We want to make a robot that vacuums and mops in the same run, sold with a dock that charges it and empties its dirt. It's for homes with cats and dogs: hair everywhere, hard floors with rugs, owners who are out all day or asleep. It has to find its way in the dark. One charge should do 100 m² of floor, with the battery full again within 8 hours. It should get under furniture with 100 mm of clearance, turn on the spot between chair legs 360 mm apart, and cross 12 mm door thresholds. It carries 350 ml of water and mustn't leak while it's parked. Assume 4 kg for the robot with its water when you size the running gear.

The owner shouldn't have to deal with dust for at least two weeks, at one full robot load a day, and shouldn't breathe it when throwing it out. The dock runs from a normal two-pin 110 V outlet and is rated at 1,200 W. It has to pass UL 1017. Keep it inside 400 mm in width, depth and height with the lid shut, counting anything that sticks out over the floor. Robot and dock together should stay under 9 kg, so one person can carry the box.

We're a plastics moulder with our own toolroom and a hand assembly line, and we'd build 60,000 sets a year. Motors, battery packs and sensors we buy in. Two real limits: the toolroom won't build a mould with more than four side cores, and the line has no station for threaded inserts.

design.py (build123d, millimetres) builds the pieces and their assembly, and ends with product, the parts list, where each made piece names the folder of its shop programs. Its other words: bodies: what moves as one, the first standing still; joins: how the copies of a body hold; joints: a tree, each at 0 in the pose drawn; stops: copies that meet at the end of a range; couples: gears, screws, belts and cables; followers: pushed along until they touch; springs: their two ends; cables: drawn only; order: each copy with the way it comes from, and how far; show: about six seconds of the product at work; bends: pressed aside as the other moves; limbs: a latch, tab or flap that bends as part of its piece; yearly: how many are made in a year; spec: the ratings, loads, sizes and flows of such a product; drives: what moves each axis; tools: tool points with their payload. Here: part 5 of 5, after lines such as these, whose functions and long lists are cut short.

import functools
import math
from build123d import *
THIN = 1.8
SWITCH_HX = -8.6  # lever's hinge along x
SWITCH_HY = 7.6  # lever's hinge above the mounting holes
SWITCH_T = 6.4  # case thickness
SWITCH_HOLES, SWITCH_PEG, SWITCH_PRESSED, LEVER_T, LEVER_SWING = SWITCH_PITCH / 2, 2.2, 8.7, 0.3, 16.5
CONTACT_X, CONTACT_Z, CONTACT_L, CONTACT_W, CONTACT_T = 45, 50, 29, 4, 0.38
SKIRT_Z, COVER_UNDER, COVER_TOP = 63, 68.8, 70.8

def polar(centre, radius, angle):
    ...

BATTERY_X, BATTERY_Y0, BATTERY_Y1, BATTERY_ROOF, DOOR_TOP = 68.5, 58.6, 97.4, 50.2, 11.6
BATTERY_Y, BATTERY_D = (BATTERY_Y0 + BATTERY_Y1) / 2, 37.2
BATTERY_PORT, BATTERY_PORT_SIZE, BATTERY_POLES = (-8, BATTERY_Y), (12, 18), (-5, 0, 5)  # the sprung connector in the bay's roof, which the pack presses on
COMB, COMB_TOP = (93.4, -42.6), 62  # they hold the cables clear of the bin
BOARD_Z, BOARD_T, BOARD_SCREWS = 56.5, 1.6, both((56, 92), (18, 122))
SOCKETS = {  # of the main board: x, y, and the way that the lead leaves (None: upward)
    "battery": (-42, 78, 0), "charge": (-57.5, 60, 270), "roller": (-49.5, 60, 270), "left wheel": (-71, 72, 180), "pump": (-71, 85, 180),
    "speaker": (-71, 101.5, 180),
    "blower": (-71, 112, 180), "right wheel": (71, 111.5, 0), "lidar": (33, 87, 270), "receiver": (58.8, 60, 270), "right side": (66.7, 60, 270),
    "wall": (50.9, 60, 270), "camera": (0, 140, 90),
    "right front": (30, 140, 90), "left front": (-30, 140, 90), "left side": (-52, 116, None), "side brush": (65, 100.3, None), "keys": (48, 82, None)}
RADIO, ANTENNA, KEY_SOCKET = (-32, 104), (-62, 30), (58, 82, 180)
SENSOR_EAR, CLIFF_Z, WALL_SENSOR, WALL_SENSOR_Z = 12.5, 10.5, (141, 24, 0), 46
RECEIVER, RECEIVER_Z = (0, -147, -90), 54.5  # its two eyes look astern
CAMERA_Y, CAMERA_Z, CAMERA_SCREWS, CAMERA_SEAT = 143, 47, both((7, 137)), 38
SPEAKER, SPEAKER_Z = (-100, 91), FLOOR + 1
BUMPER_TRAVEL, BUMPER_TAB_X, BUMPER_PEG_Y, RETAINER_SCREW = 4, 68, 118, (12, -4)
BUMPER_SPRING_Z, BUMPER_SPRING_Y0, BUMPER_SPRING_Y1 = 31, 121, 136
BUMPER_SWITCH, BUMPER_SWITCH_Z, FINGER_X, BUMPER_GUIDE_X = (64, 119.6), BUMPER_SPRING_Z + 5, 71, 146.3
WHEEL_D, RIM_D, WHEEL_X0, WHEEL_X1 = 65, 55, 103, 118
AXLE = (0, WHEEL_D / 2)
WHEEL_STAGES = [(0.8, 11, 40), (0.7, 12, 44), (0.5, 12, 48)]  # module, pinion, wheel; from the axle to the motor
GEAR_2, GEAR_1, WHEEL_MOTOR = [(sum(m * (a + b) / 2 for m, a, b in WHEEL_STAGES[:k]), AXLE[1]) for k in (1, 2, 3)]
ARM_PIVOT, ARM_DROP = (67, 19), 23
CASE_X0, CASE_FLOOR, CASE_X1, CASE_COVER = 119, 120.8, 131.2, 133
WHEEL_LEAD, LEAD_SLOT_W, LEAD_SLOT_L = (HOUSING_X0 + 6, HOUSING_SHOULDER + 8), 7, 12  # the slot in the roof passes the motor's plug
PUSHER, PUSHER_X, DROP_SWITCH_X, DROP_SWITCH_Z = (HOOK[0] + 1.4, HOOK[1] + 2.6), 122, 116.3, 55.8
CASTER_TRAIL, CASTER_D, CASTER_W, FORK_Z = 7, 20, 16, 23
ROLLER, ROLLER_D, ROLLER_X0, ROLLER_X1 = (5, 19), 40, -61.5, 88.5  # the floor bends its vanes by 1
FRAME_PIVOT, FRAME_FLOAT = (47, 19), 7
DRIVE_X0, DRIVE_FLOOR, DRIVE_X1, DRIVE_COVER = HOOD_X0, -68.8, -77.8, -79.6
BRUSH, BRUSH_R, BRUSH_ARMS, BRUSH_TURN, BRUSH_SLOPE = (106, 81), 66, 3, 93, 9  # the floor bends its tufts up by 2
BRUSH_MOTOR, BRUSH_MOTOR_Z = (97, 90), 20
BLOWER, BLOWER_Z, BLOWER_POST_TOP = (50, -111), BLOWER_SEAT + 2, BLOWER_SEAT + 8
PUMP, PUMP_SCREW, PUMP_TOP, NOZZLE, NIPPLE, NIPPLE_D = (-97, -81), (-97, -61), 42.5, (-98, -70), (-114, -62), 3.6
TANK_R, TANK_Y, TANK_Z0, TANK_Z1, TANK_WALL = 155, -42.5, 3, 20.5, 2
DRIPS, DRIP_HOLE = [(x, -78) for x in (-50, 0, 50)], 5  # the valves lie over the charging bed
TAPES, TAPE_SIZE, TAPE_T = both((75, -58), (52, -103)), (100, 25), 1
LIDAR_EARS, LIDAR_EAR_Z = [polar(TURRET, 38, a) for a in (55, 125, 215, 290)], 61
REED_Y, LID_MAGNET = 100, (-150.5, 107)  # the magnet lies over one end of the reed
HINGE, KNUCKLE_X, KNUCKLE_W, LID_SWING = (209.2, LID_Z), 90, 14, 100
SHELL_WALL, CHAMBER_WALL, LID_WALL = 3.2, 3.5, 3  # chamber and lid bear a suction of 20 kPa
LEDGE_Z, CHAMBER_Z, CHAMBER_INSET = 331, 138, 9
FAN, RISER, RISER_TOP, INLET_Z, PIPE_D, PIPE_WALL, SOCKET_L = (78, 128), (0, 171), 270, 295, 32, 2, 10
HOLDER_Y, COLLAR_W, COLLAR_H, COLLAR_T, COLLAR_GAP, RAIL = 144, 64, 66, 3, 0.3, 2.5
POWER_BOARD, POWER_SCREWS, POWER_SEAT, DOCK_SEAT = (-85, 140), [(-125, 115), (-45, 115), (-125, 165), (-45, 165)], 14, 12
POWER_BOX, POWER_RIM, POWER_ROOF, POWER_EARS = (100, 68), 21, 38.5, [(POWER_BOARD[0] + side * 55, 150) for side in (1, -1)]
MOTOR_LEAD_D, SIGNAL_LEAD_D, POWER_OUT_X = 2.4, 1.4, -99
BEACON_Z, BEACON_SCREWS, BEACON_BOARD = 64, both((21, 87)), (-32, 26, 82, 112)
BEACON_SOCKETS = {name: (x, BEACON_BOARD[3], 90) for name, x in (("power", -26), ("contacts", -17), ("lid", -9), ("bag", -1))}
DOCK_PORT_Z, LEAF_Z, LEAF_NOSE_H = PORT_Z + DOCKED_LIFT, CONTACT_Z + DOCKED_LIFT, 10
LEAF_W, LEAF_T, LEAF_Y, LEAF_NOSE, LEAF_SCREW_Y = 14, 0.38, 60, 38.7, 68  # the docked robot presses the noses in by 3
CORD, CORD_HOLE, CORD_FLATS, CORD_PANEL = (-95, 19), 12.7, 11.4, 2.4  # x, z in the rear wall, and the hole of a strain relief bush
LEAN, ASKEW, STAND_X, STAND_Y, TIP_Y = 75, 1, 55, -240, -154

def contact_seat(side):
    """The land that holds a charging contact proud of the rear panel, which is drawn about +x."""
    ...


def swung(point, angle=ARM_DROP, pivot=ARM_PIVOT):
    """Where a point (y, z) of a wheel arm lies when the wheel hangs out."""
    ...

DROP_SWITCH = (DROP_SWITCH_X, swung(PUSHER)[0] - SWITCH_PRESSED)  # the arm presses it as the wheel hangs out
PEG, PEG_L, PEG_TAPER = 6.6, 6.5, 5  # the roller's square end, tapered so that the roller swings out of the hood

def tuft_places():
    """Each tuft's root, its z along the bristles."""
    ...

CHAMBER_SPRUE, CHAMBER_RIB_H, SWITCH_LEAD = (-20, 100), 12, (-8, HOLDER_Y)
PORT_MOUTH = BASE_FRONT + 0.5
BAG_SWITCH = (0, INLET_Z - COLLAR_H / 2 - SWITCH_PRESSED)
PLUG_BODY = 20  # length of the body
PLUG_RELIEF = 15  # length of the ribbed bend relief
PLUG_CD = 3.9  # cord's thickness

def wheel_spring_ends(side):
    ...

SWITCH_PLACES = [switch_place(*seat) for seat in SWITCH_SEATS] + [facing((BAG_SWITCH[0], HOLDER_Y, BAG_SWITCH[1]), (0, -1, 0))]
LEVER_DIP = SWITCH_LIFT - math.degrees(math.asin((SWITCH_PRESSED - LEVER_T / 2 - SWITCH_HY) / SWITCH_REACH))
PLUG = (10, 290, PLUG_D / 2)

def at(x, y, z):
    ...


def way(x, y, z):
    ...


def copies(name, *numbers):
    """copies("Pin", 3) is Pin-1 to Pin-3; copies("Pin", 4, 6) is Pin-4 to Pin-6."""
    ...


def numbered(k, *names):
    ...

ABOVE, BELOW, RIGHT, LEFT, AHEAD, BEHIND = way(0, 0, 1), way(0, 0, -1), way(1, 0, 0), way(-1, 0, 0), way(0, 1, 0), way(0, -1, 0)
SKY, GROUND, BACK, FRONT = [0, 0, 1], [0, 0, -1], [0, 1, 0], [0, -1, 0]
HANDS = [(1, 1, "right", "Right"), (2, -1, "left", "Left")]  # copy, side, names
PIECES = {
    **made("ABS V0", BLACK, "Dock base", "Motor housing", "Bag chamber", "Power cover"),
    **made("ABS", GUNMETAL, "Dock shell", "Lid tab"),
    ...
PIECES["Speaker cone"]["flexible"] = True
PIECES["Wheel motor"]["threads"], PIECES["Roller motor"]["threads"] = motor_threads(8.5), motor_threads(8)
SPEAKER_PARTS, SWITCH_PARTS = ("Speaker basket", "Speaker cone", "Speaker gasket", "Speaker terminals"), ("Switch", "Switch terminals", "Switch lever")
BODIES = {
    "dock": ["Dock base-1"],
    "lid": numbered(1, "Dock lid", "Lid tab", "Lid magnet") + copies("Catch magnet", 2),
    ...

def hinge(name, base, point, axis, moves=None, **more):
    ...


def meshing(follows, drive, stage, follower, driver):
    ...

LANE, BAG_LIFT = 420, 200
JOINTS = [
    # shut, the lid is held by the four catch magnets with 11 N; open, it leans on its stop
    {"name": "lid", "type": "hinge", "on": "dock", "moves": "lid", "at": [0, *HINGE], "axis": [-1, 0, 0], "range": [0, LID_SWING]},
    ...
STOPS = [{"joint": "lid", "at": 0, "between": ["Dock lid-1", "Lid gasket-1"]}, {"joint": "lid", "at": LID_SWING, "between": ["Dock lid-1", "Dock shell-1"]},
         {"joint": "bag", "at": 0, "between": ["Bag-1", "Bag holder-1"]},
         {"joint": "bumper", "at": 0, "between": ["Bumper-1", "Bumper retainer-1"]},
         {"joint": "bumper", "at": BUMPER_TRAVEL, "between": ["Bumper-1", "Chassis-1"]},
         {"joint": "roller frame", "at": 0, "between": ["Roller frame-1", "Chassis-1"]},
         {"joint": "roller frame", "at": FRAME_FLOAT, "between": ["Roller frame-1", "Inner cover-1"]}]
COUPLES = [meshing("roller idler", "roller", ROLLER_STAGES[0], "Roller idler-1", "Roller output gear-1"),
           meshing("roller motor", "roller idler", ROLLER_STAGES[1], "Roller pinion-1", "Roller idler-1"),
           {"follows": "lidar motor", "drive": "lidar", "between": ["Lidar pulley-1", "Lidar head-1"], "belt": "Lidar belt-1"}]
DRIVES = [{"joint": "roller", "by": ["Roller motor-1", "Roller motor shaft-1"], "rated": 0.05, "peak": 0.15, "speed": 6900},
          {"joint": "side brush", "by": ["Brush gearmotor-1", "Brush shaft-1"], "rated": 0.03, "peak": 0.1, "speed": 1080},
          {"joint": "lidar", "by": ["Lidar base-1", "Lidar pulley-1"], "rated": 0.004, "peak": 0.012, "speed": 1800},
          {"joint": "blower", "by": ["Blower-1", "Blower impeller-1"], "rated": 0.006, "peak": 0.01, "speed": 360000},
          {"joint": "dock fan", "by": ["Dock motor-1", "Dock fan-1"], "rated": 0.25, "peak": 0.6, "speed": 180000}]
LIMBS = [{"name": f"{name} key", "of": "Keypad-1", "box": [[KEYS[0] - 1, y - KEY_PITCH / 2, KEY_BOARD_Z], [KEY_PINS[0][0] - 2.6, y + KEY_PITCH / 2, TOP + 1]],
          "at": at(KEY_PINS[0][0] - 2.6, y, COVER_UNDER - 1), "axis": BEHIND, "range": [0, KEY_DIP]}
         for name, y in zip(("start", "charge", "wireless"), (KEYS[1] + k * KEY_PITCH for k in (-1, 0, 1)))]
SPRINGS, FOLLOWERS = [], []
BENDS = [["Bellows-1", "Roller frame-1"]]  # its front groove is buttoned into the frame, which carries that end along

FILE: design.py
for k, (name, base, cam, dip) in enumerate([("right bump switch", "robot", "Bumper-1", 0), ("left bump switch", "robot", "Bumper-1", 0),
                                            ("right drop switch", "robot", "Right wheel arm-1", LEVER_DIP),
                                            ("left drop switch", "robot", "Left wheel arm-1", LEVER_DIP), ("bag switch", "dock", "Bag-1", LEVER_DIP)], 1):
    pivot = SWITCH_PLACES[k - 1] * Pos(SWITCH_HX, SWITCH_HY, SWITCH_T / 2)
    BODIES[name] = [f"Switch lever-{k}"]
    JOINTS += [{"name": name, "type": "hinge", "on": base, "moves": name, "at": list(pivot.position), "axis": list(-pivot.z_axis.direction),
                "range": [-dip, LEVER_SWING - dip]}]
    FOLLOWERS += [{"joint": name, "between": [f"Switch lever-{k}", cam], "toward": -1}]  # the switch's own spring lifts its lever


def joined(kind, base, *others):
    return [[other, base, kind] for other in others]


JOINS = [
    *joined("glue", "Dock base-1", "Beacon window-1", *copies("Foot", 4), *copies("Exhaust filter", 2)), ["Motor cup-1", "Dock base-1", "press"],
    ["Cord grip-1", "Dock base-1", "snap"], ["Port seal-1", "Lower elbow-1", "press"],
    *joined("glue", "Upper elbow-1", "Riser-1", "Bag holder-1"), ["Collar seal-1", "Bag holder-1", "glue"],
    *joined("glue", "Bag chamber-1", "Lid gasket-1", "Elbow seal-1", "Reed switch-1", "Riser-1", *copies("Catch magnet", 3, 4)),
    *joined("press", "Bag chamber-1", *copies("Hinge pin", 2)), ["Lead grommet-1", "Bag chamber-1", "snap"],
    ["Motor filter-1", "Bag chamber-1", "press"],
    ["Lid tab-1", "Dock lid-1", "weld"], *joined("glue", "Dock lid-1", "Lid magnet-1", *copies("Catch magnet", 2)),
    *joined("glue", "Top panel-1", *copies("Panel magnet", 4)), *joined("glue", "Inner cover-1", "Antenna-1", *copies("Cover magnet", 4)),
    *([a, b, "magnet"] for a, b in zip(copies("Panel magnet", 4), copies("Cover magnet", 4))),
    *joined("stake", "Rear panel-1", *copies("Charging contact", 2)),
    *joined("glue", "Bumper-1", "Bumper band-1", "Camera window-1"),
    *joined("glue", "Chassis-1", "Speaker gasket-1", *copies("Battery pad", 2), "Exhaust foam-1"), ["Camera-1", "Camera bracket-1", "glue"],
    ["Battery connector-1", "Chassis-1", "snap"],
    *joined("press", "Caster fork-1", "Caster stem-1", "Caster pin-1"), ["Caster clip-1", "Caster stem-1", "snap"],
    ["Roller guard-1", "Roller frame-1", "snap"],  # its catches, like the tank's, are ramped detents that a hand pulls off
    ["Guard lip-1", "Roller guard-1", "glue"],
    *joined("press", "Roller gear case-1", "Idler pin-1", "Drive bearing outer-1"),
    ["Roller pinion-1", "Roller motor shaft-1", "press"], ["Drive bearing inner-1", "Roller output gear-1", "press"],
    ["Roller sleeve-1", "Roller core-1", "overmould"], ["Roller plug-1", "Roller core-1", "glue"],
    *joined("press", "Roller pin-1", "Roller plug-1", "End bearing inner-1"), ["End bearing outer-1", "Bearing cap-1", "press"],
    ["Brush shaft-1", "Brush hub-1", "press"], *(["Brush hub-1", tuft, "overmould"] for tuft in copies("Tuft", BRUSH_ARMS)),
    ["Bin lid-1", "Bin-1", "snap"], *joined("snap", "Bin-1", "Inlet flap-1", "Emptying door-1"),
    ["Duct floor-1", "Air duct-1", "weld"], *joined("glue", "Air duct-1", "Bin gasket-1", "Port gasket-1", "Blower seal-1"),
    *joined("press", "Air hose-1", "Pump-1", "Chassis-1"), ["Tank-1", "Tank lid-1", "weld"], ["Tank lid-1", "Chassis-1", "snap"],
    *joined("press", "Tank lid-1", "Fill plug-1", "Air seat-1"),
    *joined("snap", "Tank-1", *copies("Drip valve", len(DRIPS))),
    *joined("glue", "Tank-1", *copies("Cloth tape", len(TAPES))), *joined("sew", "Mop cloth-1", *copies("Cloth tape", len(TAPES))),  # the halves peel apart
]


def put(names, source=None, travel=40, **more):
    return {"put": [names] if isinstance(names, str) else names, **({"from": source, "travel": travel} if source else {}), **more}


def path(*moves):
    """Straight moves out of a place, each a direction and a length."""
    return [[v * length for v in direction] for direction, length in moves]


def group(name, *steps):
    return {"group": name, "steps": list(steps)}


WHEEL_MODULES = []
for k, side, hand, Hand in HANDS:
    arm, housing, outward, inward = f"{Hand} wheel arm-1", f"{Hand} wheel housing-1", way(side, 0, 0), way(-side, 0, 0)
    pins, motor_fixings, cover_fixings = (copies(name, n * (k - 1) + 1, n * k) for name, n in (("Gear pin", 2), ("Wheel motor screw", 2), ("Arm screw", 3)))
    BODIES |= {f"{hand} arm": [arm, f"{Hand} arm cover-1", *numbered(k, "Wheel motor", "Wheel bearing outer"), *pins, *motor_fixings, *cover_fixings],
               f"{hand} wheel": numbered(k, "Wheel output gear", "Wheel bearing inner", "Wheel", "Tyre", "Wheel screw"),
               f"{hand} second gear": [f"Second wheel gear-{k}"],
               f"{hand} first gear": [f"First wheel gear-{k}"], f"{hand} motor": numbered(k, "Wheel motor shaft", "Wheel pinion")}
    JOINTS += [hinge(f"{hand} arm", "robot", (side * CASE_X0, *ARM_PIVOT), LEFT, range=[0, ARM_DROP])]
    JOINTS += [hinge(f"{hand} {name}", f"{hand} arm", (side * CASE_FLOOR, *swung(point)), LEFT)
               for name, point in (("wheel", AXLE), ("second gear", GEAR_2), ("first gear", GEAR_1), ("motor", WHEEL_MOTOR))]
    STOPS += [{"joint": f"{hand} arm", "at": end, "between": [arm, housing]} for end in (0, ARM_DROP)]
    COUPLES += [meshing(f"{hand} second gear", f"{hand} wheel", WHEEL_STAGES[0], *numbered(k, "Second wheel gear", "Wheel output gear")),
                meshing(f"{hand} first gear", f"{hand} second gear", WHEEL_STAGES[1], *numbered(k, "First wheel gear", "Second wheel gear")),
                meshing(f"{hand} motor", f"{hand} first gear", WHEEL_STAGES[2], *numbered(k, "Wheel pinion", "First wheel gear"))]
    DRIVES += [{"joint": f"{hand} wheel", "by": numbered(k, "Wheel motor", "Wheel motor shaft"), "rated": 0.25, "peak": 0.8, "speed": 530}]
    post, hook = wheel_spring_ends(side)
    SPRINGS += [{"copy": f"Wheel spring-{k}", "from": ["robot", at(*post)], "to": [f"{hand} arm", at(*hook)]},
                {"copy": f"Bumper spring-{k}", "from": ["robot", at(side * BUMPER_TAB_X, BUMPER_SPRING_Y0, BUMPER_SPRING_Z)],
                 "to": ["bumper", at(side * BUMPER_TAB_X, BUMPER_SPRING_Y1, BUMPER_SPRING_Z)]}]
    JOINS += [*joined("press", arm, f"Wheel bearing outer-{k}", *pins), [f"Arm pin-{k}", housing, "press"],
              [*numbered(k, "Wheel pinion", "Wheel motor shaft"), "press"],
              [*numbered(k, "Wheel bearing inner", "Wheel output gear"), "press"], [*numbered(k, "Tyre", "Wheel"), "overmould"]]
    WHEEL_MODULES += [
        group(f"{hand} wheel", put(f"Wheel-{k}"), put(f"Tyre-{k}", inward)),
        group(f"{hand} arm", put(arm), put(numbered(k, "Wheel bearing outer", "Wheel bearing inner"), inward), put(pins, outward),
              put(numbered(k, "Wheel motor", "Wheel motor shaft"), inward),
              put(motor_fixings, outward), *(put(f"{gear}-{k}", outward)
                                             for gear in ("Wheel pinion", "Wheel output gear", "First wheel gear", "Second wheel gear")),
              put(f"{Hand} arm cover-1", outward), put(cover_fixings, outward), put(f"@{hand} wheel", inward), put(f"Wheel screw-{k}", inward)),
        group(f"{hand} wheel module", put(housing),
              put(f"@{hand} arm", BELOW, 70, turn={"at": at(0, *ARM_PIVOT), "axis": LEFT, "angle": ARM_DROP - 2}), put(f"Arm pin-{k}", outward, 60),
              put(numbered(k + 2, *SWITCH_PARTS), ABOVE), put(f"Switch screw-{k + 2}", ABOVE), put(f"Wheel spring-{k}", ABOVE))]

ROLLER_TILT = 12.5
ORDER = [
    # dock
    put("Dock base-1"), put(copies("Foot", 4), GROUND), put("Charging bed-1", GROUND), put(copies("Bed screw", 2), GROUND), put("Cord grip-1", BACK),
    put("Beacon window-1", path=path((BACK, 6), (SKY, 100))),
    put(copies("Dock contact", 2), path=path((SKY, 0.5), (BACK, 22), (SKY, 150))), put(copies("Contact screw", 2), SKY, 150),
    put("Lower elbow-1", path=path((BACK, 8), (SKY, 150))), put("Port seal-1", FRONT),
    put("Beacon board-1", SKY, 100), put(copies("Beacon screw", 2), SKY, 100), put("Power board-1", SKY, 150), put(copies("Power board screw", 4), SKY, 150),
    put("Power cover-1", SKY, 150), put(copies("Power cover screw", 2), SKY, 150),
    *(put(f"Exhaust filter-{k}", path=path(([-side, 0, 0], 3), (SKY, 150))) for k, side, *_ in HANDS),
    put("Motor housing-1", SKY, 150), put("Motor cup-1", SKY, 150), put(["Dock motor-1", "Dock fan-1"], SKY, 150), put("Motor seal-1", SKY),
    group("inlet", put("Upper elbow-1"), put("Bag holder-1", FRONT), put("Collar seal-1", FRONT), put(numbered(5, *SWITCH_PARTS), FRONT),
          put("Switch screw-5", FRONT)),
    group("chamber", put("Bag chamber-1"), put("Reed switch-1", [-1, 0, 0]), put(["Lid gasket-1", *copies("Catch magnet", 3, 4)], SKY),
          put("Riser-1", SKY, 200), put("@inlet", SKY, 100), put(["Elbow seal-1", "Lead grommet-1"], GROUND), put("Motor filter-1", SKY, 200),
          put("Dock shell-1", GROUND, 220)),
    put("@chamber", SKY, 100), put(copies("Chamber screw", 4), SKY, 220),  # the two switches are plugged in while it hangs 100 over the base
    put("Bag-1", SKY, 200),
    group("lid", put("Dock lid-1"), put("Lid tab-1", FRONT), put(["Lid magnet-1", *copies("Catch magnet", 2)], GROUND)), put("@lid", SKY),
    put("Hinge pin-1", [1, 0, 0]), put("Hinge pin-2", [-1, 0, 0]), put(["Plug-1", "Plug blades-1"], BACK),
    # the robot's modules
    *WHEEL_MODULES,
    group("caster", put("Caster fork-1"), put("Caster stem-1", BELOW), put("Caster roller-1", BELOW), put("Caster pin-1", RIGHT)),
    group("roller", put("Roller core-1"), put("Roller sleeve-1", LEFT, 160), put("Roller plug-1", RIGHT), put("Roller pin-1", RIGHT),
          put(numbered(1, "End bearing outer", "End bearing inner"), RIGHT), put("Bearing cap-1", RIGHT)),
    group("roller drive", put("Roller gear case-1"), put(numbered(1, "Drive bearing outer", "Drive bearing inner"), LEFT), put("Idler pin-1", LEFT),
          put(numbered(1, "Roller motor", "Roller motor shaft"), RIGHT),
          put(copies("Roller motor screw", 2), LEFT), *(put(f"{name}-1", LEFT) for name in ("Roller pinion", "Roller output gear", "Roller idler"))),
    group("guard", put("Roller guard-1"), put("Guard lip-1", BELOW)),
    group("roller unit", put("Roller frame-1"), put("@roller drive", LEFT, 60), put("Roller gear cover-1", LEFT), put(copies("Gear case screw", 2), LEFT),
          put("Bellows-1", BEHIND)),
    group("side brush", put("Brush hub-1"), *(put(f"Tuft-{k + 1}", way(*(Rot(0, 0, BRUSH_TURN) * place).z_axis.direction))
                                              for k, place in enumerate(tuft_places()))),
    group("bumper", put("Bumper-1"), put("Bumper band-1", AHEAD, 170), put("Camera window-1", AHEAD)),
    group("rear panel", put("Rear panel-1"), *(put(f"Charging contact-{k}", way(*(Rot(0, 0, -90) * contact_seat(side)).x_axis.direction))
                                               for k, side, *_ in HANDS)),
    group("duct", put("Air duct-1"), put("Duct floor-1", BELOW), put("Bin gasket-1", AHEAD), put("Port gasket-1", BEHIND), put("Blower seal-1", ABOVE),
          put("Dock receiver-1", ABOVE), put("Sensor screw-6", ABOVE)),
    group("blower", put(numbered(1, "Blower", "Blower impeller")), put(copies("Grommet", 3), ABOVE), put(copies("Grommet sleeve", 3), ABOVE)),
    group("turret", put("Turret base-1"), put("Turret cap-1", ABOVE), put(copies("Cap screw", 3), BELOW),
          group("lidar", put(numbered(1, "Lidar base", "Lidar head", "Lidar pulley")), put("Lidar belt-1", in_place="wound")), put("@lidar", BELOW),
          put(copies("Lidar screw", 4), BELOW)),
    group("cover", put("Inner cover-1"), put(copies("Cover magnet", 4), ABOVE),
          put(["Keypad-1", "Lamp lens-1", "Antenna-1"], BELOW), put("Key board-1", BELOW), put(copies("Key board screw", 2), BELOW),
          put("Wall sensor-1", BELOW), put("Sensor screw-5", BELOW)),
    group("top panel", put("Top panel-1"), put(copies("Panel magnet", 4), BELOW)),
    group("bin", put("Bin-1"), put("Inlet flap-1", path=path((BEHIND, 4), (ABOVE, 50))), put("Emptying door-1", BEHIND),
          put(numbered(1, "Filter", "Filter seal"), ABOVE, 50), put("Prefilter-1", ABOVE, 50), put("Bin lid-1", ABOVE)),
    group("cloth", put("Mop cloth-1"), put(copies("Cloth tape", len(TAPES)), ABOVE)),
    group("tank", put("Tank-1"), put(copies("Drip valve", len(DRIPS)), ABOVE), put("Tank lid-1", ABOVE), put(["Fill plug-1", "Air seat-1"], ABOVE),
          put("@cloth", BELOW)),
    # the robot
    group("robot", put("Chassis-1"), put("@caster", BELOW), put("Caster clip-1", path=path((LEFT, 7), (ABOVE, 30))), put(copies("Cliff sensor", 4), ABOVE, 60),
          put(copies("Sensor screw", 4), ABOVE, 60), put(numbered(1, *SPEAKER_PARTS), ABOVE, 60), put("Battery connector-1", BELOW, 50),
          put("@roller unit", ABOVE, 70), put(copies("Pivot clamp", 2), ABOVE, 60),
          put(copies("Clamp screw", 2), ABOVE, 60),
          put("@right wheel module", ABOVE, 100), put("@left wheel module", ABOVE, 100), put(copies("Housing screw", 6), BELOW),
          put(numbered(1, "Brush gearmotor", "Brush shaft"), ABOVE, 70), put(copies("Brush drive screw", 2), ABOVE, 60),
          put("@duct", ABOVE, 50), put(copies("Duct screw", 3), ABOVE), put("@blower", ABOVE), put(copies("Blower screw", 3), ABOVE), put("Pump-1", ABOVE),
          put("Pump screw-1", ABOVE), put("Air hose-1", ABOVE), put("Exhaust foam-1", ABOVE),
          put("Camera bracket-1", ABOVE), put(copies("Camera screw", 2), ABOVE), put("Camera-1", ABOVE),
          *(put(numbered(k, *SWITCH_PARTS), ABOVE) for k in (1, 2)), put(copies("Switch screw", 2), ABOVE),
          put("Main board-1", ABOVE), put(copies("Main board screw", 4), ABOVE), put(copies("Side panel", 2), ABOVE, 50), put("@rear panel", ABOVE, 50),
          put("@cover", ABOVE, 50), put(copies("Cover screw", 8), BELOW, 60), put("@turret", ABOVE, 50), put(copies("Turret screw", 3), ABOVE),
          put(copies("Bumper spring", 2), AHEAD), put("@bumper", AHEAD, 180), put(copies("Bumper retainer", 2), BELOW), put(copies("Retainer screw", 4), BELOW),
          put(copies("Battery pad", 2), BELOW, 50), put("Battery-1", BELOW, 50), put("Battery door-1", BELOW), put(copies("Door screw", 2), BELOW),
          # what the owner takes out goes in last
          put("@roller", path=path((way(*Rot(0, ROLLER_TILT, 0).x_axis.direction), PEG_L - 1.5), (BELOW, 40)),
              turn={"at": at(DRIVE_FLOOR + 3.5, ROLLER[0], ROLLER[1] - 6), "axis": AHEAD, "angle": ROLLER_TILT}), put("@guard", BELOW),
          put("Felt washer-1", BELOW), put("@side brush", BELOW), put("@tank", BELOW), put("@bin", ABOVE, 60), put("@top panel", ABOVE)),
    put("@robot", FRONT, 100),
]


def cable(d, colour, *corners, body="robot", end=None):
    """A cable along straight runs, bent round their corners; its last point may ride on another body."""
    points = [Vector(*corner) for corner in corners]
    ways = [(b - a).normalized() for a, b in zip(points, points[1:])]
    marks = [(points[0], ways[0])]
    for corner, before, after in zip(points[1:], ways, ways[1:]):
        reach = 3.2 * d * math.tan(math.radians(before.get_angle(after)) / 2)
        marks += [(corner - before * reach, before), (corner + after * reach, after)]
    marks.append((points[-1], ways[-1]))
    marks = [mark for mark, following in zip(marks, marks[1:]) if mark is marks[0] or (following[0] - mark[0]).length > 0.3] + marks[-1:]
    place = (lambda p, w: [at(*p), way(*w)]) if body == "robot" else (lambda p, w: [list(p), list(w)])
    through = [[body, *place(*mark)] for mark in marks]
    through[-1][0] = end or body
    return {"d": d, "finish": f"{colour} plastic", "through": through}


LEAD_Z, RIBBON_Z, HIGH_Z = BOARD_Z + BOARD_T + 2.5, BOARD_Z + BOARD_T + 1.5, 66  # at the large and the small sockets, and under the cover


def from_socket(name, onward, z=RIBBON_Z, aside=0):
    """The mouth of a socket of the main board, and a point so far out from it."""
    x, y, turn = SOCKETS[name]
    if turn is None:
        return (x, y, BOARD_Z + BOARD_T + 4.3), (x, y, HIGH_Z)
    mouth = polar((x, y), aside, turn + 90)
    return (*mouth, z), (*polar(mouth, onward, turn), z)


def wheel_cables(side, hand):
    x, y = side * WHEEL_LEAD[0], WHEEL_LEAD[1]
    socket = swung((WHEEL_MOTOR[0], WHEEL_MOTOR[1] + 9.9))
    return [cable(2.4, "black", *from_socket(f"{hand} wheel", abs(x) - 71, LEAD_Z), (x, y, LEAD_Z), (x, y, 47), (side * 85.5, *socket), end=f"{hand} arm"),
            cable(1, "white", *from_socket(f"{hand} wheel", 12, LEAD_Z, -4 * side), (side * 84.3, 56, LEAD_Z),
                  (side * 100, DROP_SWITCH[1] - 7, DROP_SWITCH_Z + 3),
                  (side * (DROP_SWITCH[0] - 8.2), DROP_SWITCH[1] - 7, DROP_SWITCH_Z + 3))]


def front_cables(side, hand):
    name, x, y = f"{hand} front", side * (BUMPER_SWITCH[0] - 8), BUMPER_SWITCH[1] - 7.5
    mouth, out = from_socket(name, 3.6, aside=1.5 * side)
    start, turn = from_socket(name, 3.6, aside=-1.5 * side)
    return [cable(1, "grey", mouth, out, (*out[:2], 34), (mouth[0], 136, 26), (mouth[0], 136, CLIFF_Z + 10)),
            cable(1, "white", start, turn, (*turn[:2], 48), (x, y, 48), (x, y, BUMPER_SWITCH_Z + SWITCH_T - 1.6))]


def dock_cable(d, colour, *corners):
    return cable(d, colour, *corners, body="dock")


def from_beacon(name, onward, aside=0):
    x, y, _ = BEACON_SOCKETS[name]
    return (x + aside, y, BEACON_Z + 4), (x + aside, y + onward, BEACON_Z + 4)


MOTOR_LEAD_Z, SIGNAL_LEAD_Z = POWER_RIM - MOTOR_LEAD_D / 2 - 0.1, POWER_RIM - SIGNAL_LEAD_D / 2 - 0.1
PORT_LEAD_Z = BATTERY_ROOF + THIN + 1.6
# Supply rails
#   mains 110 V, 11 A: cord, fuse and relay of the power board, thermal cut-out, dock motor (two leads); double insulated, so without earth
#   dock 20 V, 1.2 A: power board, beacon board, its MOSFET, the two leaves; lid reed and bag switch lie in series with the relay's input
#   charge: rear contacts, BQ24650 (0.93 A, then 16.8 V, with cut-off and the pack's thermistor), fuse, pack; it needs no controller, and wakes a flat pack
#   pack 14.4 V, 10 A fuse, then the main switch: a P-MOSFET that the start key turns on, and that the controller holds or lets go; it feeds
#     wheels: a DRV8871 each, limited to 2.1 A, which also brakes them; their cables bring the Hall encoders back
#     roller: a DRV8231A, limited to 2.2 A; side brush: a low-side MOSFET, 0.5 A; the controller reads the current of each, and stops it when it jams
#     blower: its own driver, 2.8 A, with speed command and tachometer
#   5 V, 2 A, from the pack: lidar and its motor's MOSFET, pump MOSFET, speaker amplifier
#   3.3 V, 2 A, from the pack: controller, radio, gyroscope, camera, keys, encoders, cliff, wall and homing sensors, bumper and drop switches
# There is no stop button: the start key, a lifted wheel, a cliff or the bumper makes the controller cut all bridges.
# The leads to cover, turret and bag chamber have a loop, so that each is plugged in while that part is held clear.
CABLES = [
    *(cable(d, colour, *from_socket("battery", 9, LEAD_Z, k), (BATTERY_PORT[0] - 16, BATTERY_Y + k, PORT_LEAD_Z),
            (BATTERY_PORT[0] - BATTERY_PORT_SIZE[0] / 2, BATTERY_Y + k, PORT_LEAD_Z))
      for d, colour, k in ((2, "red", 4.5), (2, "black", 1.5), (1, "yellow", -1.5))),  # plus, minus, thermistor
    *(wire for _, side, hand, _ in HANDS for wire in wheel_cables(side, hand) + front_cables(side, hand)),
    cable(2, "red", *from_socket("roller", 44, LEAD_Z), (-12, 16, 50), (-12, 45.6, 46.3), (-25.2, 45.6, 46.3), end="roller frame"),
    cable(2.4, "black", *from_socket("blower", COMB[0] - 71, LEAD_Z), (-COMB[0], -88, LEAD_Z), (-70, BLOWER[1], LEAD_Z), (21, BLOWER[1], LEAD_Z),
          (29, BLOWER[1], 66.8), (BLOWER[0] - 12.5, BLOWER[1], 66.8)),
    cable(1.6, "blue", *from_socket("pump", 19.5, LEAD_Z), (-90.5, 60, 55), (-COMB[0], 20, 54.6), (-COMB[0], -80, 54.6), (-96, -86, PUMP_TOP)),
    cable(1.6, "red", *from_socket("charge", 16, LEAD_Z, -1), (-70, 20, LEAD_Z), (-COMB[0], -10, 58.3), (-COMB[0], -96, 58.3), (-62, -130, 58),
          (-53, -140, CONTACT_Z), (-54.6, -146.2, CONTACT_Z)),  # plus is the left contact, which meets the dock's leaf at +x
    cable(1.6, "black", *from_socket("charge", 17, LEAD_Z, 1), (-68, 19, LEAD_Z), (-COMB[0], -14, 56.5), (-COMB[0], -92, 56.5), (-30, -124, 58),
          (15, -134, 58), (33, -145, CONTACT_Z + 1), (34.3, -152.4, CONTACT_Z)),
    cable(1.6, "grey", *from_socket("lidar", 10, LEAD_Z), (31, 66, 53.5), (26, 53, 53.5), (26, 53, 36), (8, 53, 36), (8, 53, LIDAR_EAR_Z - 5.5)),
    cable(1, "grey", (*KEY_SOCKET[:2], 65.7), (52, KEY_SOCKET[1], 65.7), (52, 128, HIGH_Z), (20, 128, HIGH_Z), (20, 108, HIGH_Z),
          (SOCKETS["keys"][0], 108, HIGH_Z), *from_socket("keys", 0)[::-1]),
    cable(1, "red", *from_socket("side brush", 0), (90, 100.3, HIGH_Z), (BRUSH_MOTOR[0], 97, HIGH_Z - 1), (BRUSH_MOTOR[0], 97, 52)),
    cable(1, "grey", *from_socket("camera", CAMERA_Y - 139.4), (0, CAMERA_Y + 0.6, CAMERA_Z + 7)),
    cable(1, "red", *from_socket("speaker", 12), (SPEAKER[0], SPEAKER[1] + 6.2, 36), (SPEAKER[0], SPEAKER[1] + 6.2, SPEAKER_Z + 3.2)),
    cable(1, "grey", *from_socket("left side", 0), (-70, 80, HIGH_Z), (-141, 20, 65), (-141, 20, CLIFF_Z + 10)),
    cable(1, "grey", *from_socket("wall", 4.6), (SOCKETS["wall"][0], 55.4, 52), (62, 55.4, 50), (62, 55.4, 30), (74, 55.4, 30), (74, 55.4, 52), (74, 40, RIBBON_Z),
          (101, 31, RIBBON_Z), (107, 31, 65), (141, 22, 65), (141, 22, WALL_SENSOR_Z + 10)),
    cable(1, "grey", *from_socket("right side", 31), (101, 29, RIBBON_Z), (107, 29, 65), (141, 11, 65), (141, 11, 34), (141, 16, 26), (141, 16, CLIFF_Z + 10)),
    cable(1, "grey", *from_socket("receiver", 52), (COMB[0], -18, RIBBON_Z), (COMB[0], -112, RIBBON_Z), (58, -137, RIBBON_Z), (0, -137, RIBBON_Z),
          (0, RECEIVER[1] + 4, RIBBON_Z)),
    cable(1, "black", (RADIO[0] + 6, RADIO[1] + 6, 61.5), (RADIO[0] + 6, RADIO[1] + 6, 67), (ANTENNA[0], 66, 67),
          (ANTENNA[0], ANTENNA[1] + 20, COVER_UNDER - 0.7)),
    *(dock_cable(PLUG_CD, "black", (PLUG[0] - PLUG_BODY - PLUG_RELIEF - 40, PLUG[1] + k, PLUG[2]), (CORD[0] - k, PLUG[1] + k, PLUG[2]),
                 (CORD[0] - k, 240, CORD[1]), (CORD[0] - k, POWER_BOARD[1] + 27, CORD[1]))
      for k in (-PLUG_CD / 2, PLUG_CD / 2)),
    *(dock_cable(MOTOR_LEAD_D, colour, (POWER_BOARD[0] + 42, FAN[1] - k, MOTOR_LEAD_Z), (37, FAN[1] - k, MOTOR_LEAD_Z), (37, FAN[1] - k, 38),
                 (FAN[0] - 29.8, FAN[1] - k, 38)) for colour, k in (("black", -3), ("white", 3))),
    *(dock_cable(SIGNAL_LEAD_D, colour, *from_beacon("power", 8 + k, k), (-60, 120 + k, BEACON_Z + 4), (POWER_OUT_X - k, 94, BEACON_Z + 4 + k),
                 (POWER_OUT_X - k, 94, SIGNAL_LEAD_Z), (POWER_OUT_X - k, POWER_BOARD[1] - 27, SIGNAL_LEAD_Z))
      for colour, k in (("red", 2), ("black", 0), ("yellow", -2))),  # plus, minus, relay
    *(dock_cable(1.4, colour, *from_beacon("contacts", 6, side), (2 * side - 17, 118, 82), (side * 18, 76, 82), (side * 32, 66, 66),
                 (side * CONTACT_X, LEAF_SCREW_Y, 36),
                 (side * CONTACT_X, LEAF_SCREW_Y, DOCK_SEAT + 2.8)) for colour, side in (("red", 1), ("black", -1))),
    *(dock_cable(1.2, "white", *from_beacon("lid", 14 + k, k), (k - 9, 126 + k, 110), (-90, 126 + k, 110), (-90, 126 + k, 55), (-120, 126 + k, 55),
                 (-120, 126 + k, 110), (-162.6, 120 + k, 110), (-162.6, 120 + k, 146),
                 (-163.7, REED_Y + 3 * k, 300), (-163.7, REED_Y + 3 * k, LEDGE_Z - CHAMBER_WALL - 3)) for k in (-1, 1)),
    *(dock_cable(1.2, "white", *from_beacon("bag", 22 + k, k), (-70, 134 + k, 90), (-70, SWITCH_LEAD[1] + 6, 90 + k),
                 *((SWITCH_LEAD[0] + 0.65 * k, SWITCH_LEAD[1], z) for z in (90 - k, 200)),
                 (4.4 * k - 3.6, HOLDER_Y - 3, 230), (4.4 * k - 3.6, HOLDER_Y - 3, BAG_SWITCH[1] - 9.3)) for k in (-1, 1)),
]


def cleaning(driven, seconds, so_far):
    turn = lambda d: round(math.degrees(driven / (d / 2)))
    return {"move": {"robot.slide": LANE - driven, "right wheel": turn(WHEEL_D), "left wheel": turn(WHEEL_D), "caster roller": turn(CASTER_D),
                     "roller": 720 * so_far,
                     "side brush": 540 * so_far, "lidar": 720 * so_far, "blower": 1440 * so_far}, "seconds": seconds, "steady": True}


SHOW = [{"move": {"robot.slide": LANE, "robot.turn": -LEAN, "right arm": ARM_DROP, "left arm": ARM_DROP}, "seconds": 1.5},
        cleaning(280, 2, 2), {"move": {"bumper": BUMPER_TRAVEL, "roller frame": FRAME_FLOAT}, "seconds": 0.3},
        {"move": {"bumper": 0, "roller frame": 0, "caster": 180}, "seconds": 0.3},
        cleaning(140, 1, 3), {"move": {"dock fan": 1440}, "seconds": 0.4}, {"move": {"lid": LID_SWING}, "seconds": 0.7},
        {"move": {"bag": BAG_LIFT}, "seconds": 0.5}]

product = {
    "name": "Round lidar vacuum and mop with self-emptying dock",
    "yearly": 60000,
    "pieces": PIECES, "bodies": BODIES, "joins": JOINS, "joints": JOINTS, "stops": STOPS, "couples": COUPLES, "drives": DRIVES,
    "followers": FOLLOWERS, "springs": SPRINGS, "limbs": LIMBS, "bends": BENDS, "cables": CABLES, "order": ORDER, "show": SHOW,
    "tools": [{"on": "Tank-1", "at": at(0, -90, (TANK_Z0 + TANK_Z1) / 2), "payload_kg": 0.35}],  # its only load is the water in the tank
    "spec": {"grams": 7700, "volts": 110, "watts": 1200,  # robot and dock together
             "flows": [{"of": "air", "in": [0, PORT_MOUTH + 8, DOCK_PORT_Z], "out": [0, HOLDER_Y + 2, INLET_Z], "bore": 24}]},
}
